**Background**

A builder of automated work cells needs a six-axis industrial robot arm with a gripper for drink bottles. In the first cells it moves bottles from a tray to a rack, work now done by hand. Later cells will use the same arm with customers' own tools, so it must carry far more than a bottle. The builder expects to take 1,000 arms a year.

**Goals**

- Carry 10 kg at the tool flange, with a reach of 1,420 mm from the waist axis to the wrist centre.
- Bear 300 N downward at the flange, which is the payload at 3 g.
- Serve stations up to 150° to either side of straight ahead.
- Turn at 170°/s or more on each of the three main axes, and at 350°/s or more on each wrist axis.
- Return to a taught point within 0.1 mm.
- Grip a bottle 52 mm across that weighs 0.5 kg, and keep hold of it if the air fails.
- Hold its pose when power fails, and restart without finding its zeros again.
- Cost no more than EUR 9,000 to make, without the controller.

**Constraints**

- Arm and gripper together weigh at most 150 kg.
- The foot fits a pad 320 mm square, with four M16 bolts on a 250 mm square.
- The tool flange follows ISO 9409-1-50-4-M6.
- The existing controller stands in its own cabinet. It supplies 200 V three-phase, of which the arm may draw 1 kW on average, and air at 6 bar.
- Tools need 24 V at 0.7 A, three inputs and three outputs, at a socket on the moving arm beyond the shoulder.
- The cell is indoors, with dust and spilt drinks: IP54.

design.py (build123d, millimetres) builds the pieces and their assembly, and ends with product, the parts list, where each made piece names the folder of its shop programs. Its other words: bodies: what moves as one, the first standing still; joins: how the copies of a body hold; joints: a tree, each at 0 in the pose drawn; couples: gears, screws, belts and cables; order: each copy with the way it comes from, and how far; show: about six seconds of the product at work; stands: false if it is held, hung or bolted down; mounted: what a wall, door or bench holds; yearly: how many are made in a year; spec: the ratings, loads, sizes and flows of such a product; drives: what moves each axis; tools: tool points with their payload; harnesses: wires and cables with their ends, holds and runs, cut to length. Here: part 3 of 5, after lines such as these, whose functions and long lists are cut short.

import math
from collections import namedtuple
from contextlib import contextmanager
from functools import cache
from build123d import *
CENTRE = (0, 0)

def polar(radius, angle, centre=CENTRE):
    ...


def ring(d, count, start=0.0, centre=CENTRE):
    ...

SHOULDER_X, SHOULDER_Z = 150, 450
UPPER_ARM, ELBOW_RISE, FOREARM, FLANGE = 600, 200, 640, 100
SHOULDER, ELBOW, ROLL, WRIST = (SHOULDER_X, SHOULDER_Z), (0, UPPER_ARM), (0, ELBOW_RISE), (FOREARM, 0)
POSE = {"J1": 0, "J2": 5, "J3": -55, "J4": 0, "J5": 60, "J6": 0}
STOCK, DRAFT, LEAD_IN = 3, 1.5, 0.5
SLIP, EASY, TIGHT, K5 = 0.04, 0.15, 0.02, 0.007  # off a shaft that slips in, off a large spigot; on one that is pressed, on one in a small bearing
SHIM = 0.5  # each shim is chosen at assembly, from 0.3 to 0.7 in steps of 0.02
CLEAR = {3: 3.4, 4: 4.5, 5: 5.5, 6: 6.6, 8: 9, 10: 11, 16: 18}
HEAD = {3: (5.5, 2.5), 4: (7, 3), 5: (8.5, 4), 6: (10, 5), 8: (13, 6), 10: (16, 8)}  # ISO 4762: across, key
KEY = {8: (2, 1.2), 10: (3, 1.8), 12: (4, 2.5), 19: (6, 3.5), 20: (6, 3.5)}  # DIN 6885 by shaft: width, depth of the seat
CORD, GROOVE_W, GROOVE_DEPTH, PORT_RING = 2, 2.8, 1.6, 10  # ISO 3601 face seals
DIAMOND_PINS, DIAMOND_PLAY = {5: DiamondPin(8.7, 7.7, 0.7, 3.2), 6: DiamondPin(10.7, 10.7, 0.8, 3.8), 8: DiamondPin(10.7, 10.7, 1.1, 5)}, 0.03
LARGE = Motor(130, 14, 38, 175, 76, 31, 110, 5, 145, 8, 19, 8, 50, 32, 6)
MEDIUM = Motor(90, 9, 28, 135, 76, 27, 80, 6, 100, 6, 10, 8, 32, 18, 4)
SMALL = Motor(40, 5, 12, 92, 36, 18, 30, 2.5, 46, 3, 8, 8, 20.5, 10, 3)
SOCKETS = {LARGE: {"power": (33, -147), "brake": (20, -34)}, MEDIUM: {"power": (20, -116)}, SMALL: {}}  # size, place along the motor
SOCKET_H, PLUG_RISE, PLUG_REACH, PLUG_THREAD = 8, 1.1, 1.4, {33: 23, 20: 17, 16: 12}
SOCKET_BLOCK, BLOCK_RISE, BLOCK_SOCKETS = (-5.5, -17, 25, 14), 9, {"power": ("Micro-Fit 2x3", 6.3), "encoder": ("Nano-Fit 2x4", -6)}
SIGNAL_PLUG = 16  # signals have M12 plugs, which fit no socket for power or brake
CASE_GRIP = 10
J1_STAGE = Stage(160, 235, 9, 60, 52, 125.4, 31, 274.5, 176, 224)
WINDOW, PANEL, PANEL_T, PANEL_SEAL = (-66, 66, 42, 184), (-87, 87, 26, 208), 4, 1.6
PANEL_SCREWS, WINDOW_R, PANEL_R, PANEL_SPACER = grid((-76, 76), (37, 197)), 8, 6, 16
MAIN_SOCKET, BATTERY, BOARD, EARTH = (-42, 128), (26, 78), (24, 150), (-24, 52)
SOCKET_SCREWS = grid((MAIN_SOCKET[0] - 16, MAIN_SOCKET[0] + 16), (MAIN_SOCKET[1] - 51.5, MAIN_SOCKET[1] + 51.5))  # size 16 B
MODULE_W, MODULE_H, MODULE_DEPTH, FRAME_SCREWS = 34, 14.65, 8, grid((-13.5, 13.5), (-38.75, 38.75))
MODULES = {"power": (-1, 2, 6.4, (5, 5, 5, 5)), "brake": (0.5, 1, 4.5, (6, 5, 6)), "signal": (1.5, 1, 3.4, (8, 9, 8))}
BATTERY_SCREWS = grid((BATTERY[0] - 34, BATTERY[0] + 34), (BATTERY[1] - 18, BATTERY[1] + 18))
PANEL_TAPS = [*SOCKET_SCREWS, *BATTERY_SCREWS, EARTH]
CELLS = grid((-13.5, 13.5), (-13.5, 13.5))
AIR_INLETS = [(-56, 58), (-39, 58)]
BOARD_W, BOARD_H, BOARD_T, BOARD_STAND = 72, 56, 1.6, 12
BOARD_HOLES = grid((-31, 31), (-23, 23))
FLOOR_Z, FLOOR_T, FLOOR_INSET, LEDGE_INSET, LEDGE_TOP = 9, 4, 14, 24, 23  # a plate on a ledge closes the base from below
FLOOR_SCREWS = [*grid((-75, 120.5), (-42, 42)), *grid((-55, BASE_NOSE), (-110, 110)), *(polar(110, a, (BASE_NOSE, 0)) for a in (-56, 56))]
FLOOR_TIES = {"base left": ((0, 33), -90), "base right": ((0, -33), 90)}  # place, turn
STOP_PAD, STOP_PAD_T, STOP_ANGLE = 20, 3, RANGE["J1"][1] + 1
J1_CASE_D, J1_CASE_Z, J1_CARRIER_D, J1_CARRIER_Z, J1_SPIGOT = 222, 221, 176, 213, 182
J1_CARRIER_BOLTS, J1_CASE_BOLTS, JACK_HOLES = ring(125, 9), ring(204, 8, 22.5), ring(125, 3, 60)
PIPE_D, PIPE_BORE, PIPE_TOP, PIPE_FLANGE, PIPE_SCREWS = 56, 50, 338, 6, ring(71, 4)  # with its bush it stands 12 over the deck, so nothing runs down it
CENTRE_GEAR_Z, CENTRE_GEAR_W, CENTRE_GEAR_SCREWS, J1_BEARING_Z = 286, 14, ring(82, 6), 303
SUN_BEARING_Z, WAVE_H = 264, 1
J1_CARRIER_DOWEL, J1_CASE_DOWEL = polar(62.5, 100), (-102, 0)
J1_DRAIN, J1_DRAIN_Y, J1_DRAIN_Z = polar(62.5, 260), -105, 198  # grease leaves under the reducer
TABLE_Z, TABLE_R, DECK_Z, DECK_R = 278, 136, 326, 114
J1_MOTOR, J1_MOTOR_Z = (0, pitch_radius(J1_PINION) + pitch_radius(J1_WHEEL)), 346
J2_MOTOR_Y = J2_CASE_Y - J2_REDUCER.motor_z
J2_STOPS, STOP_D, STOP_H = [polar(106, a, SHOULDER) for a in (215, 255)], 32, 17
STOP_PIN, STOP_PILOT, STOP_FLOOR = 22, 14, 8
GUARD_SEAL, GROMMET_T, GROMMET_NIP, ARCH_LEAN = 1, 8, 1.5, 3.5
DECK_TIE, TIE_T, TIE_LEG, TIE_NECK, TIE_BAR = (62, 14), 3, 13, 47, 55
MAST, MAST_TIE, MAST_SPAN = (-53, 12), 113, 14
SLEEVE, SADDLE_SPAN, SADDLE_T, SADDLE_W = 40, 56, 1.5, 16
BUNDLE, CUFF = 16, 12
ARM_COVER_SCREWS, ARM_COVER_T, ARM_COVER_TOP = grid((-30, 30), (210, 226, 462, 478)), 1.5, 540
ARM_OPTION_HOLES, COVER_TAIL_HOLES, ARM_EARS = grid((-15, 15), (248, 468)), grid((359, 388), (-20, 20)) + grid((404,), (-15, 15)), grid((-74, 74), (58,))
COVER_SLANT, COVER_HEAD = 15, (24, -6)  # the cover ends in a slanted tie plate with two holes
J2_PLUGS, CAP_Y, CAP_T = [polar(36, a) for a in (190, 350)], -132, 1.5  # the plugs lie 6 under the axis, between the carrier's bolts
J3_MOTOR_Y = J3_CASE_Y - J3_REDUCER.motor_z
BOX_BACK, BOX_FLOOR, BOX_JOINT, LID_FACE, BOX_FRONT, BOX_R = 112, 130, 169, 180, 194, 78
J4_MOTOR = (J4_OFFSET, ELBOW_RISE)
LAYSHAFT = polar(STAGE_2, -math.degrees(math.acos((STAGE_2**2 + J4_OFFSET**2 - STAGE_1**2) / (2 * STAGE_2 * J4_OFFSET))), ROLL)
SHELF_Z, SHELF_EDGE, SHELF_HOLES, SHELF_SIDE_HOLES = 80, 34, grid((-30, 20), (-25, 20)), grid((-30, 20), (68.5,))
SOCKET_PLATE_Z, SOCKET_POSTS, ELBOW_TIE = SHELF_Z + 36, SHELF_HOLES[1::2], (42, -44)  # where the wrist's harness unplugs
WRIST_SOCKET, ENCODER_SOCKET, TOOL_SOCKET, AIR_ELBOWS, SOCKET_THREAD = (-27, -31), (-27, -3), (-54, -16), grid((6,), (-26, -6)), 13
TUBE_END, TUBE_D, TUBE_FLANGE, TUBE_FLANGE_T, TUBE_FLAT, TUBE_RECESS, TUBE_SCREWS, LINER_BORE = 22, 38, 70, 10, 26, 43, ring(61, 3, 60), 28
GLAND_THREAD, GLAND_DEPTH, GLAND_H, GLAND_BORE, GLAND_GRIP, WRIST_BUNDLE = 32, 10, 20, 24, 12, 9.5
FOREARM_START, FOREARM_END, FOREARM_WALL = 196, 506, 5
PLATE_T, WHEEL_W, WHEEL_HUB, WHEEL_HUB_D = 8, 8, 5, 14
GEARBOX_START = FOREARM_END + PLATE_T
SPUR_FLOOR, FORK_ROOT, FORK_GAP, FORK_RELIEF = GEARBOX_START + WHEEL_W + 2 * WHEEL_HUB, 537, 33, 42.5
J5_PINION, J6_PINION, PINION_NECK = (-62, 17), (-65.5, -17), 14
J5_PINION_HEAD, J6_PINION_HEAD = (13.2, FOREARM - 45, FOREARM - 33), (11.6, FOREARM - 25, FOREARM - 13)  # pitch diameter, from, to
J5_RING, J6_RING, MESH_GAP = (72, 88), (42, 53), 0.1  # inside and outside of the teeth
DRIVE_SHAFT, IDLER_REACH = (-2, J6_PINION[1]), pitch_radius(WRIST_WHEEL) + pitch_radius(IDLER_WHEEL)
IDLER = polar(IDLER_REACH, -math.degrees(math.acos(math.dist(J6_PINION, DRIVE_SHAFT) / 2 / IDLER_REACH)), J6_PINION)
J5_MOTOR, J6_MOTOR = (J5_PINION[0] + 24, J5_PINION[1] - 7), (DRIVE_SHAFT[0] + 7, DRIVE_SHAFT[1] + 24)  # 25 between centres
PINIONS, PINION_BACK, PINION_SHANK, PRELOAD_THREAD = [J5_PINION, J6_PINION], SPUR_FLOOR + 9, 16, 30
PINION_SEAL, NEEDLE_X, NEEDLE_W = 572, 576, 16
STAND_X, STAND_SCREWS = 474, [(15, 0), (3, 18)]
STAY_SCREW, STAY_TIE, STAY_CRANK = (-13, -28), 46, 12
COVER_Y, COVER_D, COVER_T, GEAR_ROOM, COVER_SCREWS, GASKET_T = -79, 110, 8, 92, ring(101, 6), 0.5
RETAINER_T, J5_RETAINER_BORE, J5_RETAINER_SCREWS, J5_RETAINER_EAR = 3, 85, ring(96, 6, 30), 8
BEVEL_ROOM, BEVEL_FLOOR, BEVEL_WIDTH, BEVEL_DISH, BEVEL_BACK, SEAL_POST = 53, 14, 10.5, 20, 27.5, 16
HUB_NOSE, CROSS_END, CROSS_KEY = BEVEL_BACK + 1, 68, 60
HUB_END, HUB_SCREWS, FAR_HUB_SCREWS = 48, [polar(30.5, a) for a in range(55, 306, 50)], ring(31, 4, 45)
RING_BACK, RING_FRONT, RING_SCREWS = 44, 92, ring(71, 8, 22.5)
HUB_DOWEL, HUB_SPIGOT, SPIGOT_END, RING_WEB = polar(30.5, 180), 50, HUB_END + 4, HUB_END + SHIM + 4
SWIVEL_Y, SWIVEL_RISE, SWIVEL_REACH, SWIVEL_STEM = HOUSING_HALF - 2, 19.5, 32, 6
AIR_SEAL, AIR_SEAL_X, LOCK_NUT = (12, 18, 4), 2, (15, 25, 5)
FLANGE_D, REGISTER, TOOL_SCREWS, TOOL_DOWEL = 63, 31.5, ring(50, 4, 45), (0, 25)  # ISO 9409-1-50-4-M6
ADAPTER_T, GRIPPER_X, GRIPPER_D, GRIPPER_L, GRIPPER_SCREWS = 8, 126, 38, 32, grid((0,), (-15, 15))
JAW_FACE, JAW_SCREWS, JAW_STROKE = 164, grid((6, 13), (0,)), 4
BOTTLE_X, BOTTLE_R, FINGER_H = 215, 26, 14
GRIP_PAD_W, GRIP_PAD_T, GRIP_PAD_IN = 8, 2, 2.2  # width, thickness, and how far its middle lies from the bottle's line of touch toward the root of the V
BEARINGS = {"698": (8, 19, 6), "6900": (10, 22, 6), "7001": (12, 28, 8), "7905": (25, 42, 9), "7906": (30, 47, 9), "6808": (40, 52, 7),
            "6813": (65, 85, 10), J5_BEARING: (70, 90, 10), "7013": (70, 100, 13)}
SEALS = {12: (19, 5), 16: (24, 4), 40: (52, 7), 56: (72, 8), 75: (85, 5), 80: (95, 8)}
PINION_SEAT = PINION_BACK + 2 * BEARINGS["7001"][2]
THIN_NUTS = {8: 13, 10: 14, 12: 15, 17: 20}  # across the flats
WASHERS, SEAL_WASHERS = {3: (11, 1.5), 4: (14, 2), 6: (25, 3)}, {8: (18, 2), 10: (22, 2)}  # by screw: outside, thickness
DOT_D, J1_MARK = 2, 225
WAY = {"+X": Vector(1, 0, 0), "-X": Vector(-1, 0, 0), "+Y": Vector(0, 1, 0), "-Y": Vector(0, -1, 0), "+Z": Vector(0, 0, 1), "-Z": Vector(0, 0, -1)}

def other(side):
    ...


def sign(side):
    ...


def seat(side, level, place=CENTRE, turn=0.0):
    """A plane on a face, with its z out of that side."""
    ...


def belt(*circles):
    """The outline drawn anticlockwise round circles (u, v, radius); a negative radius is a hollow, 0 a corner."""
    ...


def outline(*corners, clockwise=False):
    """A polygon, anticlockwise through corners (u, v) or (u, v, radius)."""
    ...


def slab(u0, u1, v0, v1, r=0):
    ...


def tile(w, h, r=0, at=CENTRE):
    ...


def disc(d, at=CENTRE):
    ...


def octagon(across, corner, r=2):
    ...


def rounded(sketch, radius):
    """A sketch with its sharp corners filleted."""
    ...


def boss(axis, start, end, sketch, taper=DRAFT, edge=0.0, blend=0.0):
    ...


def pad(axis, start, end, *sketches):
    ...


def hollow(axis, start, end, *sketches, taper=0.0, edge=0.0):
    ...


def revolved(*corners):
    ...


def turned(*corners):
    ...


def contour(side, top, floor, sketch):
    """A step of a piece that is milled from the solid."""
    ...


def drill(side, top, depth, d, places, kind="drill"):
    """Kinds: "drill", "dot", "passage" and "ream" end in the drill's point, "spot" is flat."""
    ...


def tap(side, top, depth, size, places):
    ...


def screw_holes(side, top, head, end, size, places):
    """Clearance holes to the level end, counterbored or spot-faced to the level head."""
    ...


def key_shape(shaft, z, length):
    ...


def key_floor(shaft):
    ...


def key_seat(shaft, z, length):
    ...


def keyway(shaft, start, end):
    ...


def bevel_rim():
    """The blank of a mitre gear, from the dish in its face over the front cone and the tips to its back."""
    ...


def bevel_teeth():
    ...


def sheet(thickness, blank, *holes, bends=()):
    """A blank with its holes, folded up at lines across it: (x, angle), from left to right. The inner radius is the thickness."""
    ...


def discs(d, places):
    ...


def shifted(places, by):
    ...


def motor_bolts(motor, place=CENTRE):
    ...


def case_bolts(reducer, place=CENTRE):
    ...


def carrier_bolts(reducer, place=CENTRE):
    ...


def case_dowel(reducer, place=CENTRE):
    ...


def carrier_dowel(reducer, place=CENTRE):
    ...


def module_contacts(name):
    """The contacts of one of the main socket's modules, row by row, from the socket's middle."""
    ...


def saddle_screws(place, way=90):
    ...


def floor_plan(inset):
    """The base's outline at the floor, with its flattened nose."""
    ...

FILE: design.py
def make_arm_cover():
    """Its own x runs down the arm from the cover's top."""
    half = [(335, -42, 4), (335, -33, 1), (400, -33, 4), (400, -22, 2), (412, -22, 4)]
    head = [(0, 42, 6), (84 * math.tan(math.radians(COVER_SLANT)), -42, 6)]
    holes = [(ARM_COVER_TOP - z, x) for x, z in ARM_COVER_SCREWS + ARM_OPTION_HOLES] + COVER_TAIL_HOLES + ring(42, 2, 90 + COVER_SLANT, COVER_HEAD)
    with BuildPart() as cover:
        sheet(ARM_COVER_T, outline(*half, *((x, -y, r) for x, y, r in half[::-1]), *head), *discs(CLEAR[5], holes), bends=((345, -18), (375, 18)))
    return cover.part


def angle_bracket(*half):
    with BuildPart() as bracket:
        sheet(TIE_T, outline(*half, *((x, -y, r) for x, y, r in half[::-1])), disc(CLEAR[5]), bends=((11, 90),))
    return bracket.part


def make_tie_bracket():
    return angle_bracket((-8, -9, 3), (50, -9, 1), (50, -4, 1), (60, -4, 1), (60, -18, 2), (66, -18, 2))


def make_cable_stay():
    """Holds the harness under the J6 motor, close to the plugs, so that they feel no twist. It is cranked round that motor's sockets."""
    neck, end, inner, outer = STAY_TIE + 1, STAY_TIE + 16, STAY_CRANK - 4, STAY_CRANK + 4
    plan = outline((-7, -7, 4), (neck - 14, -7, 8), (neck, inner, 2), (end, inner, 1), (end, inner - 3, 1), (end + 5, inner - 3, 2), (end + 5, outer + 3, 2), (end, outer + 3, 1), (end, outer, 1),
                   (neck - 8, outer, 4), (neck - 19, 5, 3), (-7, 5, 4))
    with BuildPart() as stay:
        sheet(TIE_T, plan, disc(CLEAR[5]), bends=((11, 90),))
    return stay.part


def make_harness_mast():
    """A leg beside the cable pipe, an arm over it, and a finger that hangs on the axis of J1."""
    neck, reach = MAST_TIE + 8, -MAST[0]
    top, arm, tip_end = neck + 26, neck + 12, neck - 17
    plan = outline((-7, -13, 3), (top, -13, 8), (top, reach + 5, 5), (tip_end + 5, reach + 5, 1), (tip_end + 5, reach + 8, 1), (tip_end, reach + 8, 2), (tip_end, reach - 8, 2), (tip_end + 5, reach - 8, 1),
                   (tip_end + 5, reach - 5, 1), (arm, reach - 5, 3), (arm, 13, 12), (-7, 13, 3))
    with BuildPart() as mast:
        sheet(TIE_T, plan, *discs(CLEAR[5], ring(MAST_SPAN, 2, 90)), bends=((11, 90),))
    return mast.part


def make_socket_plate():
    x = ELBOW_TIE[0]
    plan = outline((-66, -30, 8), (-42, -46, 8), (-10, -46, 8), (0, -36, 8), (x - 4, -36, 2), (x - 4, -56, 3), (x + 4, -56, 3), (x + 4, -26, 6), (30, -14, 10), (30, 30, 8), (-42, 30, 8), (-66, -2, 8))
    with BuildPart() as plate:
        sheet(TIE_T, plan, *discs(CLEAR[8], SOCKET_POSTS), disc(17.5, WRIST_SOCKET), *discs(12.5, [ENCODER_SOCKET, TOOL_SOCKET]), *discs(10.5, AIR_ELBOWS))
    return plate.part


def make_connector_plate():
    with BuildPart() as plate:
        sheet(PANEL_T, slab(*PANEL, PANEL_R), tile(35, 86, 3, MAIN_SOCKET), tile(59, 59, 6, BATTERY), *discs(CLEAR[8], PANEL_SCREWS), *discs(10.5, AIR_INLETS), *discs(CLEAR[3], shifted(BOARD_HOLES, BOARD)))
        tap("+Z", PANEL_T, PANEL_T + 2, 4, PANEL_TAPS)
    return plate.part


def make_panel_gasket():
    with BuildPart() as gasket:
        sheet(2.3, slab(*PANEL, PANEL_R), slab(*WINDOW, WINDOW_R), *discs(PANEL_SPACER, PANEL_SCREWS))
    return gasket.part


def make_floor_plate():
    with BuildPart() as plate:
        sheet(FLOOR_T, floor_plan(FLOOR_INSET + 0.5), *discs(CLEAR[4], FLOOR_SCREWS))
        tap("+Z", FLOOR_T, FLOOR_T + 2, 5, [place for place, _ in FLOOR_TIES.values()])
    return plate.part


def make_floor_gasket():
    with BuildPart() as gasket:
        sheet(GASKET_T, floor_plan(FLOOR_INSET + 0.5), floor_plan(LEDGE_INSET), *discs(CLEAR[4], FLOOR_SCREWS))
    return gasket.part


def make_junction_board():
    with BuildPart() as board:
        pad("Z", 0, BOARD_T, tile(BOARD_W, BOARD_H))
        hollow("Z", 0, BOARD_T, *discs(3.2, BOARD_HOLES))
    return board.part


# ---------------------------------------------------------------- gripper
def make_gripper_adapter():
    plate, nose, floor, gland = FLANGE + ADAPTER_T, FLANGE - 4.9, GRIPPER_X - 2.1, PORT_RING + 2 * CORD
    with BuildPart() as adapter:
        turned((gland, nose), (REGISTER - SLIP, nose, 0.5), (REGISTER - SLIP, FLANGE), (FLANGE_D, FLANGE, 0.5), (FLANGE_D, plate, 1), (25, plate), (25, GRIPPER_X - 7),
               (GRIPPER_D, GRIPPER_X - 7), (GRIPPER_D, GRIPPER_X, 0.5), (18, GRIPPER_X, 0.5), (18, floor), (gland, floor), (gland, floor - 1.5), (8, floor - 1.5), (8, nose + 1.5), (gland, nose + 1.5))
        screw_holes("+Z", plate, plate - 3, FLANGE, 6, TOOL_SCREWS)
        drill("+Z", plate, ADAPTER_T + 2, 6, [TOOL_DOWEL], "ream")
        tap("+Z", GRIPPER_X, 8.5, 3, GRIPPER_SCREWS)
    return adapter.part


def make_finger():
    foot, grip = JAW_FACE + 5, (BOTTLE_R + GRIP_PAD_T) / math.cos(math.radians(20))
    lip = grip - 12 * math.tan(math.radians(20))
    plan = outline((JAW_FACE, 2, 1), (JAW_FACE, 24, 3), (BOTTLE_X - 24, grip + 5, 12), (BOTTLE_X + 6, grip + 5, 10), (BOTTLE_X + 17, lip + 3, 1), (BOTTLE_X + 12, lip, 1), (BOTTLE_X, grip, 4),
                   (BOTTLE_X - 12, lip, 2), (BOTTLE_X - 24, grip - 1, 6), (foot, 20, 3.5), (foot, 2, 1), clockwise=True)
    with BuildPart() as finger:
        contour("+Z", FINGER_H / 2, -FINGER_H / 2, plan)
        drill("-X", JAW_FACE, 5.5, CLEAR[3], JAW_SCREWS)
    return finger.part


# ---------------------------------------------------------------- bought parts
def round_part(*corners):
    with BuildPart() as part:
        add(revolved(*corners))
    return part.part


def sleeve(inner, outer, start, end):
    return round_part((inner, start), (outer, start), (outer, end), (inner, end))


def hexagon(across):
    return outline(*ring(across / math.cos(math.pi / 6), 6))


def headed(size, length, head_d, head_h, key):
    with BuildPart() as screw:
        add(revolved((0, -length), (size, -length, min(0.6, 0.12 * size)), (size, 0), (head_d, 0), (head_d, head_h, size / 11), (0, head_h)))
        hollow("Z", 0.45 * head_h, head_h, hexagon(key))
    return screw.part

def make_screw(size, length):
    return headed(size, length, HEAD[size][0], size, HEAD[size][1])


def make_seal_bolt():
    return headed(8, 10, 15, 3.5, 5)


def make_sight_glass():
    with BuildPart() as glass:
        add(revolved((0, -8), (16, -8, 0.6), (16, 0), (0, 0)))
        pad("Z", 0, 4, hexagon(21))
        hollow("Z", 3, 4, disc(15))
    return glass.part


def make_washer(size):
    return sleeve(size + 0.3, WASHERS[size][0], 0, WASHERS[size][1])


def make_seal_washer(size):
    return sleeve(size + 0.1, SEAL_WASHERS[size][0], 0, SEAL_WASHERS[size][1])


def make_earth_washer():
    return sleeve(4.3, 10, 0, 1)


def make_panel_spacer():
    return sleeve(8.4, PANEL_SPACER, 0, PANEL_SEAL)


def make_socket_post():
    return sleeve(8.4, 16, SHELF_Z, SOCKET_PLATE_Z)


def make_dowel(d, length):
    return round_part((0, 0), (d, 0, d / 10), (d, length, d / 10), (0, length))


def make_diamond_pin(d):
    """Its shank is pressed in; its head bears on two lands, across its x."""
    p, head_d = DIAMOND_PINS[d], d - DIAMOND_PLAY
    half = [(p.land / 2, -head_d / 2), (p.waist / 2, 0), (p.land / 2, head_d / 2), (0, (head_d + p.land) / 2)]
    with BuildPart() as pin:
        add(revolved((0, -p.shank), (d + TIGHT, -p.shank, LEAD_IN), (d + TIGHT, 0), (head_d, 0), (head_d, p.head, LEAD_IN), (0, p.head)))
        hollow("Z", 0, p.head, disc(2 * d) - outline(*half, *((-x, -y) for x, y in half)))
    return pin.part


def make_key(shaft, length):
    with BuildPart() as key:
        pad("X", key_floor(shaft), key_floor(shaft) + KEY[shaft][0], key_shape(shaft, 0, length))
    return key.part


def raceway(name, play=0.0):
    """The inner ring's land, and the groove in it."""
    d, outer, width = BEARINGS[name]
    land, floor = (d + share * (outer - d) + play for share in (0.32, 0.2))
    return (land, 0.25 * width), (floor, 0.4 * width), (floor, 0.6 * width), (land, 0.75 * width)


def make_inner_ring(name):
    d, _, width = BEARINGS[name]
    track = raceway(name)
    return round_part((d, 0, 0.3), (track[0][0], 0), *track, (track[0][0], width), (d, width, 0.3))


def make_outer_ring(name):
    """With the balls and their cage, which lie under both faces."""
    d, outer, width = BEARINGS[name]
    track = raceway(name, 0.1)
    balls, land = track[0][0], d + 0.68 * (outer - d)
    return round_part((balls, 0.5), (land, 0.5), (land, 0), (outer, 0, 0.3), (outer, width, 0.3), (land, width), (land, width - 0.5), (balls, width - 0.5), *track[::-1])


def make_needle_bearing():
    outer = SEALS[PINION_SHANK][0] + TIGHT
    return round_part((PINION_SHANK + 0.03, 0, 0.5), (outer, 0, 0.3), (outer, NEEDLE_W, 0.3), (PINION_SHANK + 0.03, NEEDLE_W, 0.5))


def make_gear_shim():
    return sleeve(20.1, 27.9, 0, SHIM)


def make_bevel_shim():
    return sleeve(25.1, 34.9, 0, SHIM)


def make_wave_spring():
    return sleeve(78.5, 84.5, 0, WAVE_H)


def make_stop_buffer():
    return round_part((STOP_PIN - 0.4, 0), (STOP_D, 0, 1), (STOP_D, STOP_H - 2, 1), (STOP_PIN - 0.4, STOP_H - 2))


def make_stop_pad():
    with BuildPart() as bumper:
        pad("Z", 0, STOP_PAD_T, tile(STOP_PAD, STOP_PAD, 2))
    return bumper.part


def make_drain_plug():
    with BuildPart() as screw:
        add(revolved((0, -8), (8, -8, 0.6), (8, 0), (0, 0)))
        hollow("Z", -4, 0, hexagon(4))
    return screw.part


def make_air_seal():
    """Drawn with the interference of its lip and its case; the air presses the lip on."""
    d, outer, width = AIR_SEAL
    lip, case = d - 0.6, outer + 0.2
    return round_part((lip, 0, 0.3), (d + 1.6, 0), (d + 1.6, width - 1.5), (outer - 1.6, width - 1.5), (outer - 1.6, 0), (case, 0, 0.3), (case, width), (d + 0.6, width), (lip, 1))


def make_swivel_stem():
    """It reaches through its elbow like a banjo bolt, and a 3 mm key drives it from above."""
    top, port = SWIVEL_RISE + 3, SWIVEL_RISE - 3
    with BuildPart() as stem:
        add(revolved((2.5, -4), (5, -4, 0.4), (5, 0), (9, 0), (9, 5, 0.3), (SWIVEL_STEM, 5), (SWIVEL_STEM, top, 0.3), (0, top), (0, port + 1.5), (2.5, port + 1.5)))
        hollow("X", -SWIVEL_STEM, SWIVEL_STEM, disc(2, (0, port)))
        hollow("Z", top - 3, top, hexagon(3))
    return stem.part


def make_swivel_elbow():
    """Its gallery takes the air round the stem; bearing and seals are left out."""
    top, eye = SWIVEL_RISE + 3.5, SWIVEL_STEM + 0.05
    with BuildPart() as elbow:
        add(revolved((0, 5.1), (13, 5.1, 0.5), (13, top, 0.5), (0, top)))
        pad("X", 0, -SWIVEL_REACH, disc(6.9, (0, SWIVEL_RISE)))
        hollow("Z", 5, top, disc(eye))
        hollow("Z", SWIVEL_RISE - 4.5, SWIVEL_RISE + 1.5, disc(10))
        hollow("X", 0, -SWIVEL_REACH, disc(2, (0, SWIVEL_RISE)))
    return elbow.part


def make_lip_seal(d):
    outer, width = SEALS[d]
    return round_part((d + 1.5, 0), (outer, 0, 0.4), (outer, width), (outer - 2.4, width), (outer - 2.4, 1.5), (d + 3.6, 1.5), (d + 3, width - 0.5), (d + 1, width - 0.5), (d, width - 1.5), (d, width - 2))


def make_o_ring(d):
    with BuildPart() as o_ring:
        Torus((d + CORD) / 2, CORD / 2)
    return o_ring.part


def make_lock_nut():
    size, outer, width = LOCK_NUT
    with BuildPart() as nut:
        add(revolved((size, 0), (outer, 0), (outer, width, 1), (size, width)))
        hollow("Z", 0, width, *(tile(4, 4, 0, place) for place in ring(outer, 4)))
    return nut.part


def make_motor_housing(m):
    journal = m.shaft + 5
    with BuildPart() as housing:
        pad("Z", -m.flange, 0, tile(m.square, m.square, m.square / 14))
        pad("Z", -m.length, -m.flange, octagon(m.square, m.corner))
        add(revolved((0, 0), (m.spigot - SLIP, 0), (m.spigot - SLIP, m.spigot_length, 0.5), (0, m.spigot_length)))
        hollow("Z", -m.flange, 0, *discs(CLEAR[m.screw], motor_bolts(m)))
        hollow("Z", 6 - m.length, -m.flange, disc(0.85 * m.square))
        hollow("Z", -m.length, m.spigot_length, disc(journal + 0.1))
        for z in (9 - m.length, -m.flange - 5):
            hollow("Z", z, z - 0.6, (octagon(m.square + 2, m.corner) - octagon(m.square - 1, m.corner)).faces()[0])
        for z in (-m.flange, -m.length):
            hollow("Z", z, z + 5, disc(2 * journal))
        for size, z in SOCKETS[m].values():
            pad("X", 1 - m.square / 2, -m.square / 2 - SOCKET_H, tile(size + 2, size + 2, 3, (0, z)))
            pad("X", -m.square / 2, -m.square / 2 - SOCKET_H - 6, disc(PLUG_THREAD[size], (0, z)))
        if m is SMALL:
            start, end, width, height = SOCKET_BLOCK
            pad("Z", start, end, slab(-m.square / 2 - height, 2 - m.square / 2, -width / 2, width / 2, 1.5))
    return housing.part


def make_motor_bearing(m):
    d = m.shaft + 5
    return round_part((d + 0.05, 0), (1.3 * d, 0), (1.3 * d, 0.5), (1.7 * d, 0.5), (1.7 * d, 0), (2 * d, 0), (2 * d, 5), (1.7 * d, 5), (1.7 * d, 4.5), (1.3 * d, 4.5), (1.3 * d, 5), (d + 0.05, 5))


def make_motor_stator(m):
    outer, inner, back, front, head = 0.85 * m.square, 0.5 * m.square + 1, -0.7 * m.length, -m.flange - 2, m.length / 12
    return round_part((inner + 3, back), (outer - 4, back, 1), (outer - 4, back + head), (outer, back + head), (outer, front - head), (outer - 4, front - head), (outer - 4, front, 1), (inner + 3, front),
                      (inner, front - head), (inner, back + head))


def make_motor_brake(m):
    outer, inner, disc_z = 0.85 * m.square, m.shaft + 8, -0.78 * m.length
    return round_part((inner, 6 - m.length), (outer, 6 - m.length), (outer, disc_z + 6), (inner, disc_z + 6), (inner, disc_z + 3.2), (0.65 * m.square + 2, disc_z + 3.2),
                      (0.65 * m.square + 2, disc_z - 0.2), (inner, disc_z - 0.2))


def notched(across, notch, r=5):
    """A square with a notch for a screw in each corner."""
    a, b = across / 2, across / 2 - notch
    return outline(*((*polar(v, turn + 90, polar(u, turn)), r) for turn in range(0, 360, 90) for u, v in ((a, b), (b, b), (b, a))))


def make_motor_encoder(m):
    end, plate, across = -m.length - m.cap_length, -m.length - m.cap_length / 4, min(m.cap + 14, m.square - 2)
    with BuildPart() as encoder:
        pad("Z", -m.length, plate, notched(across, 16) if m is LARGE else octagon(across, m.cap / 2.9))
        boss("Z", -m.length, end, octagon(m.cap, m.cap / 3.6, 4), 2, 2)
        if SOCKETS[m]:
            pad("X", -m.cap / 2 + 4, -m.cap / 2 - SOCKET_H, tile(38 if m is LARGE else 20, 20, 3, (0, end + 11)))
            pad("X", -m.cap / 2, -m.cap / 2 - SOCKET_H - 6, disc(PLUG_THREAD[SIGNAL_PLUG], (0, end + 11)))
        if m is MEDIUM:
            pad("Z", -m.length, plate - 3, *discs(5.5, ring(m.cap + 8, 4, 45)))
            hollow("Z", end, end + 0.6, tile(14, 50, 4, (16, 0)))
        hollow("Z", -m.length, end + 6, disc(0.75 * m.cap))
    return encoder.part


def key_z(m):
    return m.shaft_end - 1 - m.key_length / 2


def make_motor_rotor(m):
    journal, drum, brake, code = m.shaft + 5, 0.5 * m.square, 0.65 * m.square, 0.6 * m.cap
    tail, disc_z, back, front = -m.length - 5, -0.78 * m.length, -0.62 * m.length, -m.flange - m.length / 10
    with BuildPart() as rotor:
        add(revolved((0, tail), (code, tail), (code, tail + 1.5), (journal, tail + 1.5), (journal, disc_z), (brake, disc_z), (brake, disc_z + 3), (journal, disc_z + 3), (journal, back), (drum, back),
                     (drum, front), (journal, front), (journal, m.shoulder), (m.shaft - SLIP / 2, m.shoulder), (m.shaft - SLIP / 2, m.shaft_end, 0.3), (m.draw, m.shaft_end),
                     (m.draw, m.shaft_end - 3 * m.draw), (0, m.shaft_end - 3 * m.draw)))
        hollow("X", key_floor(m.shaft), m.shaft, key_shape(m.shaft, key_z(m), m.key_length))
    return rotor.part


def make_plug(size, thread_end=6.5):
    """An angled round plug: it mates along -z, and its cable leaves along +x."""
    rise = PLUG_RISE * size
    with BuildPart() as plug:
        add(revolved((0, thread_end), (PLUG_THREAD[size], thread_end), (PLUG_THREAD[size], 0), (size, 0, 0.5), (size, 0.5 * size, 1), (0.8 * size, 0.5 * size), (0.8 * size, rise + 0.42 * size, 0.2 * size), (0, rise + 0.42 * size)))
        add(seat("+X", 0, (0, rise)).location * revolved((0, 0), (0.7 * size, 0), (0.7 * size, 0.65 * size), (0.9 * size, 0.65 * size, 0.6), (0.9 * size, size, 0.6), (0.6 * size, size),
                                                        (0.55 * size, PLUG_REACH * size), (0, PLUG_REACH * size)))
    return plug.part


def make_wrist_socket():
    return make_plug(20, -SOCKET_THREAD)


def make_signal_socket():
    return make_plug(SIGNAL_PLUG, -SOCKET_THREAD)


def pin_ring(s):
    """The inside of a reducer's case: seats of bearings and seal, and the ring of pins."""
    low, high = s.start + s.width, s.start + 3 * s.width
    add(revolved((0, s.start), (s.d + 10, s.start), (s.d + 10, low), (s.d + 4, low), (s.d + 4, high), (s.d + 10, high), (s.d + 10, high + s.width), (0, high + s.width)), mode=Mode.SUBTRACT)
    hollow("Z", s.seal_z, s.seal_z + 6, disc(s.seal + 10))
    pad("Z", low, high, *discs(4, ring(s.d + 4.5, s.pins)))


def posts(s, play=0):
    return discs((s.d - 14 - s.hole) / 2 - 10 + play, ring((s.d - 14 + s.hole) / 2, 3, 60))


def cage(s):
    """Cuts a carrier to two flanges and three posts."""
    low, high, end = s.start + s.width, s.start + 3 * s.width, s.start + 4 * s.width
    add(revolved((s.d - 14, s.start), (s.d + 1, s.start), (s.d + 1, end), (s.d - 14, end), (s.d - 14, high), (0, high), (0, low), (s.d - 14, low)), mode=Mode.SUBTRACT)
    pad("Z", low, high, *posts(s))
    hollow("Z", s.start + 2, s.gear_z, *discs(0.3 * s.gear, ring(s.cranks, 3)))


def make_main_bearing(s):
    with BuildPart() as race:
        add(revolved((s.d - 14, 0), (s.d - 6.5, 0), (s.d - 6.5, s.width), (s.d - 14, s.width)))
        add(revolved((s.d + 2.5, 0.05), (s.d + 9.9, 0.05), (s.d + 9.9, s.width - 0.05), (s.d + 2.5, s.width - 0.05)))
        pad("Z", 1, s.width - 1, *discs(7, ring(s.d - 2, s.pins // 2 + 6)))
    return race.part


def make_cycloid_disc(s):
    """Drawn without its orbit."""
    lobes = s.pins - 1
    rim = [polar(s.d / 2 - (1, 0, 1, 2)[k % 4], 90 * k / lobes) for k in range(4 * lobes + 1)]
    with BuildPart() as wheel:
        pad("Z", 0.5, s.width - 0.5, Face(Wire([Edge.make_three_point_arc(*rim[k:k + 3]) for k in range(0, 4 * lobes, 2)])))
        hollow("Z", 0, s.width, disc(s.hole), *posts(s, 3), *discs(0.4 * s.gear, ring(s.cranks, 3)))
    return wheel.part


def make_crank(s):
    journal, throw, low, high = 0.3 * s.gear, 0.4 * s.gear, s.start + s.width, s.start + 3 * s.width
    return round_part((0, s.start + 2), (journal, s.start + 2), (journal, low), (throw, low), (throw, high), (journal, high), (journal, s.gear_z), (s.gear, s.gear_z, 0.5), (s.gear, s.gear_z + 9, 0.5), (0, s.gear_z + 9))


def make_oil_seal(s):
    return round_part((s.seal + 1.5, 0), (s.seal + 10, 0), (s.seal + 10, 6), (s.seal + 7.5, 6), (s.seal + 7.5, 1.5), (s.seal + 3.5, 1.5), (s.seal + 3, 5.5), (s.seal, 4.5))


def make_reducer_case(r, s):
    with BuildPart() as case:
        add(revolved((r.output + 0.1, -r.back), (r.barrel - SLIP, -r.back, 1), (r.barrel - SLIP, -6.4), (r.barrel - 3.2, -6.4), (r.barrel - 3.2, -3.6), (r.barrel - SLIP, -3.6), (r.barrel - SLIP, 0),
                     (r.d, 0, 0.5), (r.d, r.flange, 0.3), (r.barrel, r.flange), (r.barrel, r.front, 1), (r.output + 0.1, r.front)))
        hollow("Z", 0, r.flange, *discs(CLEAR[r.case_screw], case_bolts(r)))
        hollow("Z", CASE_GRIP, r.flange, *discs(HEAD[r.case_screw][0] + 0.4, case_bolts(r)))
        hollow("Z", 0, 8, disc(5, case_dowel(r)))
        pin_ring(s)
    return case.part


def make_reducer_carrier(r, s):
    room = r.circle - 16
    with BuildPart() as carrier:
        add(revolved((r.hub + 2, -r.back), (r.output - SLIP, -r.back, 1), (r.output - SLIP, r.face, 0.5), (room, r.face), (room, r.face - 10), (r.pinion + 3, r.face - 10), (r.pinion + 3, 12), (r.hub + 2, 12)))
        cage(s)
        hollow("Z", r.face, r.face - 2 * r.screw, *discs(r.screw, carrier_bolts(r)))
        hollow("Z", r.face, r.face - 11, disc(r.screw - 2, carrier_dowel(r)))
    return carrier.part


def make_input_gear(r):
    m = r.motor
    start, floor = r.motor_z + m.shoulder, r.motor_z + m.shaft_end + 1
    with BuildPart() as gear:
        add(revolved((m.shaft, start, 0.5), (r.hub, start, 0.5), (r.hub, floor + 6, 2), (r.pinion, floor + 6), (r.pinion, r.face - 1, 0.5), (CLEAR[m.draw], r.face - 1), (CLEAR[m.draw], floor), (m.shaft, floor)))
        keyway(m.shaft, start, floor)
    return gear.part


def make_waist_case():
    with BuildPart() as case:
        add(revolved((J1_CARRIER_D + 0.1, J1_CASE_Z), (J1_CASE_D, J1_CASE_Z, 0.3), (J1_CASE_D, 265), (J1_CASE_D - 1.5, 266), (J1_CASE_D + 2, 267), (J1_CASE_D + 2, TABLE_Z), (J1_SPIGOT + 4.8, TABLE_Z),
                     (J1_SPIGOT + 4.8, TABLE_Z - GROOVE_DEPTH), (J1_SPIGOT - EASY, TABLE_Z - GROOVE_DEPTH), (J1_SPIGOT - EASY, TABLE_Z + 5, 0.5), (160.1, TABLE_Z + 5), (160.1, 235), (J1_CARRIER_D + 0.1, 235)))
        hollow("Z", J1_CASE_Z, TABLE_Z, *discs(CLEAR[10], J1_CASE_BOLTS))
        hollow("Z", J1_CASE_Z, TABLE_Z - 22, *discs(16.6, J1_CASE_BOLTS))
        hollow("Z", TABLE_Z, TABLE_Z - 11, disc(8, J1_CASE_DOWEL))
        hollow("Z", J1_CASE_Z, J1_CASE_Z + 16, disc(DOT_D, polar(J1_CASE_D / 2, J1_MARK)))
        pin_ring(J1_STAGE)
    return case.part


def make_waist_carrier():
    top, seat_d = SUN_BEARING_Z + BEARINGS["6813"][2], BEARINGS["6813"][1]
    with BuildPart() as carrier:
        add(revolved((PIPE_D + 4.8, J1_CARRIER_Z), (J1_CARRIER_D - EASY, J1_CARRIER_Z, 0.5), (J1_CARRIER_D - EASY, 234.9), (160, 234.9), (160, top), (seat_d, top, LEAD_IN),
                     (seat_d, SUN_BEARING_Z), (79, SUN_BEARING_Z), (79, SUN_BEARING_Z - 1), (PIPE_D + 0.1, SUN_BEARING_Z - 1),
                     (PIPE_D + 0.1, J1_CARRIER_Z + GROOVE_DEPTH), (PIPE_D + 4.8, J1_CARRIER_Z + GROOVE_DEPTH)))
        cage(J1_STAGE)
        hollow("Z", J1_CARRIER_Z, J1_CARRIER_Z + 20, *discs(10, J1_CARRIER_BOLTS))
        hollow("Z", J1_CARRIER_Z, J1_CARRIER_Z + 12, *discs(5, PIPE_SCREWS))
        hollow("Z", J1_CARRIER_Z, J1_CARRIER_Z + 11, disc(8, J1_CARRIER_DOWEL))
        hollow("Z", J1_CARRIER_Z, J1_STAGE.start + J1_STAGE.width, disc(6, J1_DRAIN))
    return carrier.part


def make_waist_sun():
    journal, shoulder = BEARINGS["6813"][0] + TIGHT, SUN_BEARING_Z + BEARINGS["6813"][2]
    with BuildPart() as sun:
        add(revolved((58, SUN_BEARING_Z + 0.5), (journal, SUN_BEARING_Z + 0.5, 0.5), (journal, shoulder), (70, shoulder), (70, shoulder + 1), (94, shoulder + 1, 0.5),
                     (94, CENTRE_GEAR_Z), (66 - SLIP, CENTRE_GEAR_Z), (66 - SLIP, CENTRE_GEAR_Z + 3, 0.5), (58, CENTRE_GEAR_Z + 3)))
        hollow("Z", CENTRE_GEAR_Z, CENTRE_GEAR_Z - 10, *discs(5, CENTRE_GEAR_SCREWS))
    return sun.part


def make_bevel_shaft():
    shoulder, end = HUB_NOSE - SHIM, CROSS_END - 0.5
    with BuildPart() as shaft:
        turned((0, BEVEL_DISH), *bevel_rim(), (32, BEVEL_BACK), (32, shoulder), (25 + K5, shoulder), (25 + K5, SPIGOT_END - 0.5, 0.5), (20 - SLIP / 2, SPIGOT_END - 0.5), (20 - SLIP / 2, end, 0.3), (0, end))
        tap("+Z", end, 15, 6, [CENTRE])
        key_seat(20, CROSS_KEY, 14)
        bevel_teeth()
    return shaft.part


def make_bevel_wheel():
    end = RING_BACK - SHIM
    with BuildPart() as wheel:
        turned(*bevel_rim(), (30, BEVEL_BACK), (30, end, 0.3), (20, end, 0.5), (20, BEVEL_DISH))
        keyway(20, BEVEL_DISH, end)
        bevel_teeth()
    return wheel.part


def pitch_plane(pinion, head):
    """How far a hypoid ring's pitch surface lies from the middle of the wrist."""
    return -pinion[0] - head[0] / 2 - MESH_GAP


def make_bend_ring_gear():
    """Its flat back is bolted solid on the shim, and is stepped back over the bearing's retainer."""
    back, relief, teeth, (inner, outer) = HUB_END + SHIM, HUB_END + RETAINER_T + SHIM, pitch_plane(J5_PINION, J5_PINION_HEAD), J5_RING
    with BuildPart() as gear:
        add(revolved((HUB_SPIGOT, back, 0.3), (J5_RETAINER_BORE - 2, back, 0.5), (J5_RETAINER_BORE - 2, relief, 0.5), (outer, relief), (outer, teeth, 0.5), (inner, teeth, 0.5), (inner, RING_WEB, 1), (HUB_SPIGOT, RING_WEB)))
        hollow("Z", HUB_END, teeth, *discs(CLEAR[4], HUB_SCREWS), disc(4, HUB_DOWEL))
    return gear.part


def make_flange_ring_gear():
    back, teeth, (inner, outer) = SPIGOT_END + SHIM, pitch_plane(J6_PINION, J6_PINION_HEAD), J6_RING
    with BuildPart() as gear:
        add(revolved((20, back), (30, back), (32, back + 1), (outer, back + 1, 0.5), (outer, teeth, 0.5), (inner, teeth, 0.5), (inner, teeth - 2), (31, teeth - 2), (31, CROSS_END, 0.5), (20, CROSS_END)))
        keyway(20, SPIGOT_END, CROSS_END)
    return gear.part


def make_hypoid_pinion(head_d, head_start, head_end):
    """A needle bearing on the shank, close behind the head, takes the tooth force; the pair on the journal takes the thrust."""
    start, journal, neck, front = GEARBOX_START + 1, BEARINGS["7001"][0] + K5, PINION_NECK, NEEDLE_X + NEEDLE_W
    with BuildPart() as pinion:
        add(revolved((0, start), (8, start, 0.3), (8, PINION_BACK + 0.5), (journal, PINION_BACK + 0.5, 0.3), (journal, PINION_SEAT), (PINION_SHANK, PINION_SEAT), (PINION_SHANK, front),
                     (neck, front + 1.5), (neck, head_start - 1), (head_d, head_start), (head_d, head_end, 1), (0, head_end)))
        hollow("X", key_floor(8), 8, key_shape(8, SPUR_FLOOR - 6.5, SMALL.key_length))
    return pinion.part


def make_saddle_clamp():
    r, span = SLEEVE / 2, SADDLE_SPAN / 2 + 6
    with BuildPart() as saddle:
        pad("Y", -SADDLE_W / 2, SADDLE_W / 2, belt((0, r, r + SADDLE_T), (-r - SADDLE_T, 0, 0), (r + SADDLE_T, 0, 0)), slab(-span, span, 0, SADDLE_T))
        hollow("Y", -SADDLE_W / 2, SADDLE_W / 2, belt((0, r, r), (-r, -1, 0), (r, -1, 0)))
        hollow("Z", 0, SADDLE_T, *discs(CLEAR[5], saddle_screws(CENTRE)))
    return saddle.part


def make_saddle_bush():
    """The saddle squeezes it onto the bundle."""
    return sleeve(BUNDLE, SLEEVE + 1, -SADDLE_W / 2, SADDLE_W / 2)


def make_pipe_bush():
    return round_part((45, -28, 0.5), (PIPE_BORE + 2 * TIGHT, -28, 1), (PIPE_BORE + 2 * TIGHT, 0), (58, 0), (58, 2), (45, 2, 1.5))


def make_cable_gland():
    """Its two halves are drawn as one."""
    with BuildPart() as gland:
        add(revolved((GLAND_BORE, -GLAND_DEPTH), (GLAND_THREAD, -GLAND_DEPTH, 0.8), (GLAND_THREAD, 0), (TUBE_D, 0), (TUBE_D, 3), (GLAND_BORE, 3)))
        pad("Z", 3, GLAND_H, rounded(hexagon(32), 3) - disc(GLAND_BORE))
    return gland.part


def make_gland_insert():
    """It has a hole for each cable, the hose and the sleeved wires; they are drawn as one."""
    return sleeve(WRIST_BUNDLE, GLAND_BORE + 0.6, GLAND_H - GLAND_GRIP, GLAND_H)


def make_guard_spacer():
    return sleeve(5.3, 10, 0, GUARD_SEAL)


def make_main_socket():
    with BuildPart() as socket:
        pad("Z", 0, 5, tile(43, 113, 4))
        pad("Z", 5, 29, tile(43, 94, 5))
        for way in (-1, 1):
            lever = [(way * 24, 18, 6), (way * 50, 18, 5), (way * 46, 30, 6), (way * 33, 36, 5)][::way]
            pad("X", 21.5, 23.5, belt(*lever))
            pad("X", -21.5, -23.5, belt(*lever))
            pad("X", 23.5, 25, disc(7, (way * 24, 18)))
            pad("X", -23.5, -25, disc(7, (way * 24, 18)))
            pad("X", -8, 8, belt((way * 46, 20, 3), (way * 60, 16, 3)))
        hollow("Z", 0, 22, tile(MODULE_W + 1, 72, 2))
        hollow("Z", 12, 22, *discs(3, FRAME_SCREWS))
        hollow("Z", 22, 29, tile(35, 86, 3))
        hollow("Z", 0, 5, *discs(CLEAR[4], shifted(SOCKET_SCREWS, (-MAIN_SOCKET[0], -MAIN_SOCKET[1]))))
    return socket.part


def make_contact_module():
    """The hinged frame with its modules."""
    with BuildPart() as insert:
        pad("Z", 0, 22, tile(MODULE_W + 0.6, 71, 2))
        pad("Z", 22, 24, tile(MODULE_W + 0.6, 85, 3))
        hollow("Z", 22, 24, *discs(CLEAR[3], FRAME_SCREWS))
        for name, (middle, places, pitch, _) in MODULES.items():
            pad("Z", -MODULE_DEPTH, 28, tile(MODULE_W, places * MODULE_H - 0.4, 1, (0, middle * MODULE_H)))
            hollow("Z", 20, 28, *discs(0.4 * pitch, module_contacts(name)))
    return insert.part


def make_battery_case():
    with BuildPart() as case:
        pad("Z", 0, 4, tile(78, 66, 5))
        pad("Z", -44, 10, tile(58.5, 58.5, 8))
        hollow("Z", -41, 10, *discs(26.4, CELLS))
        hollow("Z", 0, 10, disc(4))
        hollow("Z", 0, 4, *discs(CLEAR[4], shifted(BATTERY_SCREWS, (-BATTERY[0], -BATTERY[1]))))
    return case.part


def make_battery_cap():
    with BuildPart() as cap:
        boss("Z", 10, 15, tile(58.5, 58.5, 8), 3, 2)
        pad("Z", 9, 10, *discs(26.3, CELLS))
        hollow("Z", 10, 15, disc(CLEAR[4]))
    return cap.part


def make_cell():
    return round_part((0, 0), (26.2, 0, 0.5), (26.2, 48.5, 0.5), (7, 48.5), (7, 50), (0, 50))


def make_air_inlet():
    with BuildPart() as inlet:
        add(revolved((3, -14), (10, -14, 0.5), (10, 14, 1), (3, 14)))
        pad("Z", 0, 5, hexagon(14) - disc(3))
    return inlet.part


def make_air_elbow():
    with BuildPart() as elbow:
        add(revolved((0, -14), (10, -14, 0.5), (10, 0), (14, 0), (14, 13, 2), (0, 13)))
        pad("X", 0, 14, disc(9, (0, 7)))
        hollow("Z", -14, 9, disc(3))
        hollow("X", 0, 14, disc(2.9, (0, 7)))
    return elbow.part


def make_thin_nut(size):
    with BuildPart() as nut:
        pad("Z", 0, 4, hexagon(THIN_NUTS[size]) - disc(size))
    return nut.part


def make_standoff():
    with BuildPart() as standoff:
        pad("Z", 0, BOARD_STAND, hexagon(5.5) - disc(3))
    return standoff.part


def make_gripper_body():
    with BuildPart() as body:
        add(revolved((0, -2), (18 - SLIP, -2, 0.3), (18 - SLIP, 0), (GRIPPER_D, 0, 0.5), (GRIPPER_D, GRIPPER_L, 1), (0, GRIPPER_L)))
        hollow("Z", -2, 6, disc(4))
        hollow("X", -20, 20, slab(-5, 5, GRIPPER_L - 8, GRIPPER_L), slab(-8, 8, GRIPPER_L - 8, GRIPPER_L - 4))
        hollow("Z", 0, GRIPPER_L, *discs(CLEAR[3], GRIPPER_SCREWS))
        hollow("Z", GRIPPER_L - 8, GRIPPER_L, *discs(6.2, GRIPPER_SCREWS))
    return body.part


def make_gripper_jaw():
    top = JAW_FACE - GRIPPER_X
    with BuildPart() as jaw:
        pad("X", 1.5, 17, slab(-4.97, 4.97, GRIPPER_L - 7, top), slab(-7.97, 7.97, GRIPPER_L - 7.97, GRIPPER_L - 4.03))
        hollow("Z", top - 7, top, *discs(3, JAW_SCREWS))
    return jaw.part


def make_finger_pad():
    """Glued to a flank of the finger's V, which is masked from paint."""
    with BuildPart() as rubber:
        pad("Z", 0, GRIP_PAD_T, tile(GRIP_PAD_W, FINGER_H))
    return rubber.part


# ---------------------------------------------------------------- places, in the order of assembly
# Screws are class 12.9. They, the nuts and the preload rings are set in medium threadlocker.
# Flange sealant closes the gearbox lid and both faces of the motor plate. J1 to J3 and the wrist's spur gears run in grease; J4, hypoids and bevels in oil.
FRAME = {"base": Location()}
FRAME["turret"] = Rot(0, 0, POSE["J1"])
FRAME["upper arm"] = FRAME["turret"] * Pos(SHOULDER_X, 0, SHOULDER_Z) * Rot(0, POSE["J2"], 0)
FRAME["elbow"] = FRAME["upper arm"] * Pos(0, 0, UPPER_ARM) * Rot(0, -POSE["J3"], 0)
FRAME["forearm"] = FRAME["elbow"] * Pos(0, 0, ELBOW_RISE) * Rot(POSE["J4"], 0, 0)
FRAME["wrist"] = FRAME["forearm"] * Pos(FOREARM, 0, 0) * Rot(0, -POSE["J5"], 0)
FRAME["flange"] = FRAME["wrist"] * Rot(POSE["J6"], 0, 0)

# Rotors and gear shafts: the link that carries each, its direction and its place
SHAFTS = {
    "J1 centre gear": ("turret", "+Z", CENTRE_GEAR_Z, CENTRE), "J1 rotor": ("turret", "+Z", J1_MOTOR_Z, J1_MOTOR),
    "J2 rotor": ("turret", "+Y", J2_MOTOR_Y, SHOULDER), "J3 rotor": ("elbow", "-Y", J3_MOTOR_Y, CENTRE),
    "J4 layshaft": ("elbow", "+X", BOX_FLOOR, LAYSHAFT), "J4 rotor": ("elbow", "+X", BOX_BACK, J4_MOTOR),
    "J5 pinion": ("forearm", "+X", SPUR_FLOOR, J5_PINION), "J5 rotor": ("forearm", "+X", FOREARM_END, J5_MOTOR),
    "J6 cross shaft": ("wrist", "-Y", -HUB_END, CENTRE), "J6 pinion": ("forearm", "+X", SPUR_FLOOR, J6_PINION), "J6 idler": ("forearm", "+X", GEARBOX_START + 10, IDLER),
    "J6 drive shaft": ("forearm", "+X", FOREARM_END, DRIVE_SHAFT), "J6 rotor": ("forearm", "+X", STAND_X - PLATE_T, J6_MOTOR),
}
FRAME |= {name: FRAME[shaft[0]] for name, shaft in SHAFTS.items()} | {"left jaw": FRAME["flange"], "right jaw": FRAME["flange"] * Rot(180, 0, 0)}
PLACES, BODIES, JOINS = {}, {body: [] for body in FRAME}, []


def spot(body, *xyz):
    return [round(v, 3) for v in (FRAME[body] * Pos(*xyz)).position]


def heading(body, way):
    return [round(v, 6) for v in (FRAME[body] * Pos(WAY.get(way, way))).position - FRAME[body].position]


def copy(name, body, place=Location()):
    PLACES.setdefault(name, []).append(FRAME[body] * place)
    BODIES[body].append(last(name))
    return last(name)


def last(name):
    return f"{name}-{len(PLACES[name])}"


def on(side, level=0, place=CENTRE, turn=0.0):
    return seat(side, level, place, turn).location


def step(copies, body, way, travel):
    if isinstance(way, list):
        return [{"put": copies, "path": [heading(body, leg) for leg in way]}]
    return [{"put": copies, "from": heading(body, way), "travel": travel}] if way else [{"put": copies}]


def put(name, body, places=Location(), way=None, travel=60, **joins):
    """Places the copies of a piece and gives their step; press="Post-1" joins them to that copy."""
    copies = [copy(name, body, place) for place in (places if isinstance(places, list) else [places])]
    JOINS.extend([each, to, how] for each in copies for how, to in joins.items())
    return step(copies, body, way, travel)


def group(name, body, way, travel, *steps):
    return [{"group": name, "steps": sum(steps, [])}, *step(["@" + name], body, way, travel)]


def screws(size, length, body, side, level, places=(CENTRE,), travel=0):
    return put(f"Screw M{size}x{length}", body, [on(side, level, place) for place in places], side, travel or length + 15)


def screws_from_aside(size, length, body, side, level, places, travel, axis_z=0):
    """Screws along the forearm: the driver comes in beside the tube, from above or below, and then runs straight along their axes."""
    return sum((put(f"Screw M{size}x{length}", body, on(side, level, (y, z)), [(sign(side) * travel, 0, 0), (0, 0, math.copysign(150, z - axis_z))]) for y, z in places), [])


def o_ring(d, body, side, level, place=CENTRE):
    return put(f"O-ring {d}", body, on(side, level - sign(side) * GROOVE_DEPTH / 2, place), side, 30)


def bearing(name, outer_body, inner_body, side, level, place=CENTRE, way=None, travel=80, outer=None, inner=None):
    rings = [copy(f"Bearing {name} {ring_name}", body, FRAME[body].inverse() * FRAME[outer_body] * on(side, level, place)) for ring_name, body in (("outer", outer_body), ("inner", inner_body))]
    JOINS.extend([each, to, "press"] for each, to in zip(rings, (outer, inner)) if to)
    return step(rings, outer_body, way or side, travel)


def dowel(d, length, body, side, level, place, depth, into):
    """A pin that is pressed so deep into a face."""
    return put(f"Dowel {d}x{length}", body, on(side, level - sign(side) * depth, place), side, 40, press=into)


def diamond_pin(d, body, side, level, place, centre, into):
    """Its lands stand across the line to the spigot or dowel at centre."""
    turn = math.degrees(math.atan2(place[1] - centre[1], place[0] - centre[0]))
    return put(f"Diamond pin {d}", body, on(side, level, place, turn), side, 40, press=into)


def earth_screw(body, side, level, place, length=8):
    return put("Earth washer", body, on(side, level, place), side, 20) + screws(4, length, body, side, level + sign(side), [place])


def key(shaft, length, body, place):
    return put(f"Key {KEY[shaft][0]}x{length}", body, place, tuple(place.x_axis.direction), 8)

def draw_bolt(size, length, body, side, level, place=CENTRE):
    return put(f"Washer M{size}", body, on(side, level, place), side, 20) + screws(size, length, body, side, level + sign(side) * WASHERS[size][1], [place])


def meshing(driver, driver_place, driver_turn, gear, place):
    """How far a gear is turned so that its teeth lie in the gaps of its driver."""
    line = math.degrees(math.atan2(place[1] - driver_place[1], place[0] - driver_place[0]))
    return (line + 180 - 180 / gear[1] + (line - driver_turn) * driver[1] / gear[1]) % (360 / gear[1])


# Motors: name, size, link, and the flange's place, with the sockets toward its -x
MOTORS = {
    "J1": ("Large motor", LARGE, "turret", "-Z", J1_MOTOR_Z, J1_MOTOR, 0), "J2": ("Large motor", LARGE, "turret", "-Y", J2_MOTOR_Y, SHOULDER, 90),
    "J3": ("Elbow motor", MEDIUM, "elbow", "-Y", J3_MOTOR_Y, CENTRE, 0), "J4": ("Elbow motor", MEDIUM, "elbow", "+X", BOX_BACK, J4_MOTOR, 90),
    "J5": ("Wrist motor", SMALL, "forearm", "+X", FOREARM_END, J5_MOTOR, 90), "J6": ("Wrist motor", SMALL, "forearm", "+X", STAND_X - PLATE_T, J6_MOTOR, 90),
}
MOTOR_PARTS, PLUGS = {}, {}


def motor(axis, turn=0.0):
    """A servo motor with its key."""
    name, m, link, side, level, place, clock = MOTORS[axis]
    parts = {part: copy(f"{name} {part}", link, on(side, level, place, clock)) for part in ("housing", "stator", "brake", "encoder")}
    parts["rotor"] = copy(f"{name} rotor", f"{axis} rotor", on(side, level, place, turn))
    MOTOR_PARTS[axis] = parts
    bearings = [copy(f"{name} bearing", link, on(side, level - sign(side) * z, place)) for z in (m.flange, m.length)]
    return step([*parts.values(), *bearings], link, None, 0) + key(m.shaft, m.key_length, f"{axis} rotor", on(side, level + sign(side) * key_z(m), place, turn))


def geared_motor(axis, pinion, turn, bolt):
    """A motor that takes its pinion on the bench."""
    _, m, link, side, level, place, _ = MOTORS[axis]
    start = 0 if m is LARGE else m.shoulder
    return group(f"{axis} motor", link, other(side), 90, motor(axis, turn), put(pinion, f"{axis} rotor", on(side, level + sign(side) * start, place, turn), side),
                 draw_bolt(m.draw, bolt, f"{axis} rotor", side, level + sign(side) * (m.shaft_end + 0.5), place))


def motor_screws(axis, length):
    _, m, link, side, level, place, _ = MOTORS[axis]
    return screws(m.screw, length, link, other(side), level - sign(side) * m.flange, motor_bolts(m, place), m.length + m.cap_length + length)


def plug(axis, socket, turn, way=None):
    """Puts an angled plug on a motor's socket, and notes where its cable leaves."""
    _, m, link, side, level, place, clock = MOTORS[axis]
    size, z = SOCKETS[m].get(socket, (SIGNAL_PLUG, 11 - m.length - m.cap_length))
    part, across = ("encoder", m.cap) if socket == "encoder" else ("housing", m.square)
    where = on(side, level, place, clock) * on("-X", -across / 2 - SOCKET_H, (0, z), turn)
    name, kind = {33: ("Power plug", "M23 6"), 20: ("Small plug", "M17 6"), SIGNAL_PLUG: ("Encoder plug", "M12 8")}[size]
    steps = put(name, link, where, way or tuple(where.z_axis.direction), 10)
    mouth = (where * Pos(PLUG_REACH * size, 0, PLUG_RISE * size)).position
    PLUGS[f"{axis} {socket}"] = {"on": MOTOR_PARTS[axis][part], "drawn": last(name), "by": kind, "at": spot(link, *mouth), "out": heading(link, tuple(where.x_axis.direction))}
    return steps


def stage(axis, s, case_body, case_place, body, place):
    """The inner parts of a reducer."""
    return [copy(f"{axis} oil seal", case_body, case_place * Pos(0, 0, s.seal_z)), *(copy(f"{axis} crank", body, place * Pos(*at)) for at in ring(s.cranks, 3)),
            *(copy(f"{axis} {name}", body, place * Pos(0, 0, s.start + k * s.width)) for k, name in enumerate(("main bearing", "cycloid disc", "cycloid disc", "main bearing")))]


def cycloidal_joint(axis, r, s, link, casting, case_y, place, arm_place, bolt):
    """Reducer and motor of shoulder or elbow."""
    unit = [copy(f"{axis} reducer case", link, on("-Y", case_y, place)), copy(f"{axis} reducer carrier", "upper arm", on("-Y", case_y, arm_place)),
            copy(f"{axis} input gear", f"{axis} rotor", on("-Y", case_y, place)), *stage(axis, s, link, on("-Y", case_y, place), "upper arm", on("-Y", case_y, arm_place))]
    return (diamond_pin(5, link, "-Y", case_y, case_dowel(r, place), place, casting)
            + group(f"{axis} reducer", link, "-Y", 80, step(unit, link, None, 0), put(f"O-ring {r.barrel - 4}", link, on("+Y", case_y + 5, place), "+Y", 40))
            + screws(r.case_screw, CASE_GRIP + 15, link, "-Y", case_y - CASE_GRIP, case_bolts(r, place))
            + o_ring(r.motor.spigot, link, "+Y", case_y - r.motor_z, place)
            + group(f"{axis} motor", link, "+Y", 90, motor(axis)) + motor_screws(axis, 30 if r.motor is LARGE else 20)
            + screws(r.motor.draw, bolt, f"{axis} rotor", "-Y", case_y - r.face + 1, [place]))


def stops(body, level, places):
    pins = (group(f"{body} stop {k}", body, "-Y", 40, put("Stop collar", body, on("-Y", level, place)), put("Stop buffer", body, on("-Y", level, place), "+Y")) for k, place in enumerate(places, 1))
    return sum(pins, []) + screws(8, 35, body, "-Y", level - STOP_FLOOR, places)


def sealed_bolts(r, length, level, place=CENTRE):
    """The bolts of a reducer's carrier lie inside its O-ring, so each has a bonded seal."""
    places = carrier_bolts(r, place)
    return put(f"Seal washer M{r.screw}", "upper arm", [on("+Y", level, each) for each in places], "-Y", 30) + screws(r.screw, length, "upper arm", "-Y", level, places)


def saddle(body, side, level, place, way=90):
    foot = on(side, level, place, way - 90)
    return (put("Saddle bush", body, foot * on("+Y", 0, (0, SLEEVE / 2)), side) + put("Saddle clamp", body, foot, side)
            + screws(5, 12, body, side, level + sign(side) * SADDLE_T, saddle_screws(place, way)))


def gasketed(gasket, cover, side, level, size, places):
    face = level + sign(side) * GASKET_T
    return put(gasket, "forearm", on(side, level), side) + put(cover, "forearm", on(side, face), side) + screws(size, 8, "forearm", side, face + sign(side) * CAP_T, places)


TIES = {}


def tie_bracket(name, body, side, level, place, turn, screw=12, piece="Tie bracket", holes=None):
    steps = put(piece, body, on(side, level, place, turn), side, 30)
    TIES[name] = (last(piece), body, on(side, level, place, turn))
    return steps + screws(5, screw, body, side, level + TIE_T * sign(side), holes or [place])


def hypoid_pinion(axis, place, turn):
    body, shaft, front = f"{axis} pinion", f"{axis} hypoid pinion", PINION_BACK + BEARINGS["7001"][2]
    return sum([
        put("Needle bearing", "forearm", on("+X", NEEDLE_X, place), "-X", 90, press="Wrist gearbox-1"),
        put("Lip seal 16", "forearm", on("+X", PINION_SEAL, place), "-X", 90, press="Wrist gearbox-1"),
        put("Gear shim", "forearm", on("+X", PINION_SEAT, place), "-X"),
        group(body, body, "-X", 130, put(shaft, body, on("+X", 0, place, turn)),
              bearing("7001", "forearm", body, "-X", PINION_SEAT, place, inner=shaft + "-1"),
              bearing("7001", "forearm", body, "-X", front, place, inner=shaft + "-1"), put("Wheel spacer", body, on("+X", SPUR_FLOOR, place), "-X"),
              key(8, SMALL.key_length, body, on("+X", SPUR_FLOOR - 6.5, place, turn))),
        put("Preload ring", "forearm", on("+X", 0, place), "-X"),
        put("Wrist wheel", body, on("-X", SPUR_FLOOR, place, turn), "-X", 30), put("Thin nut M8", body, on("-X", SPUR_FLOOR - WHEEL_HUB - WHEEL_W, place), "-X", 30),
    ], [])
